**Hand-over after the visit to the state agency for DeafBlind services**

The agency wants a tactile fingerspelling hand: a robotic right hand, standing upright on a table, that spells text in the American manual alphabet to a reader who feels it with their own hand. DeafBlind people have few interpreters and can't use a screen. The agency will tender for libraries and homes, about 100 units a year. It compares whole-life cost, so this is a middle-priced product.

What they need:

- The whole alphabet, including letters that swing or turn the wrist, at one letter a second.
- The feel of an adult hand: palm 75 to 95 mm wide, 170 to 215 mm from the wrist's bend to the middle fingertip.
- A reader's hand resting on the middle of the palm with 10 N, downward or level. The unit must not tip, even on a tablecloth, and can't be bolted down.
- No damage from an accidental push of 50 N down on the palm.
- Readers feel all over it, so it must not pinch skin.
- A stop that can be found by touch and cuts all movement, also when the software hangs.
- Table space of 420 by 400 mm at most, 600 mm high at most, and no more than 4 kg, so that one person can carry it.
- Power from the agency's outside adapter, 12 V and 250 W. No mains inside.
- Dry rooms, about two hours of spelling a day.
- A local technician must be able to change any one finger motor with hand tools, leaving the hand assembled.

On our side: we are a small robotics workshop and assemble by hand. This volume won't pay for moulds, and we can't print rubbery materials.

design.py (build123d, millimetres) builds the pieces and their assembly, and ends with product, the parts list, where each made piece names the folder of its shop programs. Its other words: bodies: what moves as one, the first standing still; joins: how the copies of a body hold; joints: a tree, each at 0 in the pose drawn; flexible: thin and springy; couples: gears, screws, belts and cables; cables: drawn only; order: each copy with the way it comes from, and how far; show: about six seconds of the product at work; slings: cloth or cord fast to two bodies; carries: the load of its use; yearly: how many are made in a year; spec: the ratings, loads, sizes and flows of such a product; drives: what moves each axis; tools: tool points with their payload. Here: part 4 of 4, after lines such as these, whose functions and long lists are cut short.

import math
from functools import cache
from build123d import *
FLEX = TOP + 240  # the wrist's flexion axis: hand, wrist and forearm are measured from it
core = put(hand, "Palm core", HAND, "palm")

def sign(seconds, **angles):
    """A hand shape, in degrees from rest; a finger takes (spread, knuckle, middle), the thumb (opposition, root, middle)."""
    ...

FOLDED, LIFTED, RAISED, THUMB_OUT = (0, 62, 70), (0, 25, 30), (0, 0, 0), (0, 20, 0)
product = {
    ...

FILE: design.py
    "show": [
        sign(0.6, little=(-16, 0, 0), ring=(-6, 0, 0), middle=(3, 0, 0), index=(14, 0, 0), thumb=THUMB_OUT),
        sign(0.7, little=RAISED, ring=RAISED, middle=RAISED, index=RAISED, thumb=(103, 20, 65)),
        sign(0.5, little=FOLDED, ring=(0, 58, 52), middle=FOLDED, index=FOLDED, thumb=(104, 20, 52)),
        sign(0.4, little=FOLDED, ring=LIFTED, middle=LIFTED, index=LIFTED, thumb=(85, 45, 50)),
        sign(0.4, little=FOLDED, ring=(0, 60, 50), middle=(0, 55, 50), index=(0, 60, 55), thumb=(78, 55, 42)),
        sign(0.5, little=FOLDED, ring=(0, 55, 45), middle=(-2, 0, 0), index=(18, 0, 0), thumb=(85, 45, 45)),
        sign(0.7, little=FOLDED, ring=FOLDED, middle=(0, 55, 0), index=RAISED, thumb=(40, 55, 20), flexion=60, roll=-45),
        sign(0.6, little=FOLDED, ring=FOLDED, middle=FOLDED, index=(0, 70, 0), thumb=(20, 50, 10), flexion=15, tilt=-22, roll=-70),
        sign(0.9, little=(-14, 0, 0), ring=FOLDED, middle=FOLDED, index=FOLDED, thumb=THUMB_OUT, tilt=20, flexion=-15, roll=60),
        sign(0.5, little=RAISED, ring=RAISED, middle=RAISED, index=(0, 20, 30), thumb=(35, 45, 15)),
        sign(0.4),
    ],
    "spec": {
        "grams": 3800,
        "volts": 12,
        "watts": 250,
        "loads": [
            {"on": core, "newtons": 50, "way": [0, 0, -1], "at": [-10, 0, FLEX + 85]},  # an accidental push
            {"on": core, "newtons": 10, "way": [0, 1, 0], "at": [-10, -12, FLEX + 50]},  # the reader's hand, laid against the palm
        ],
    },
}
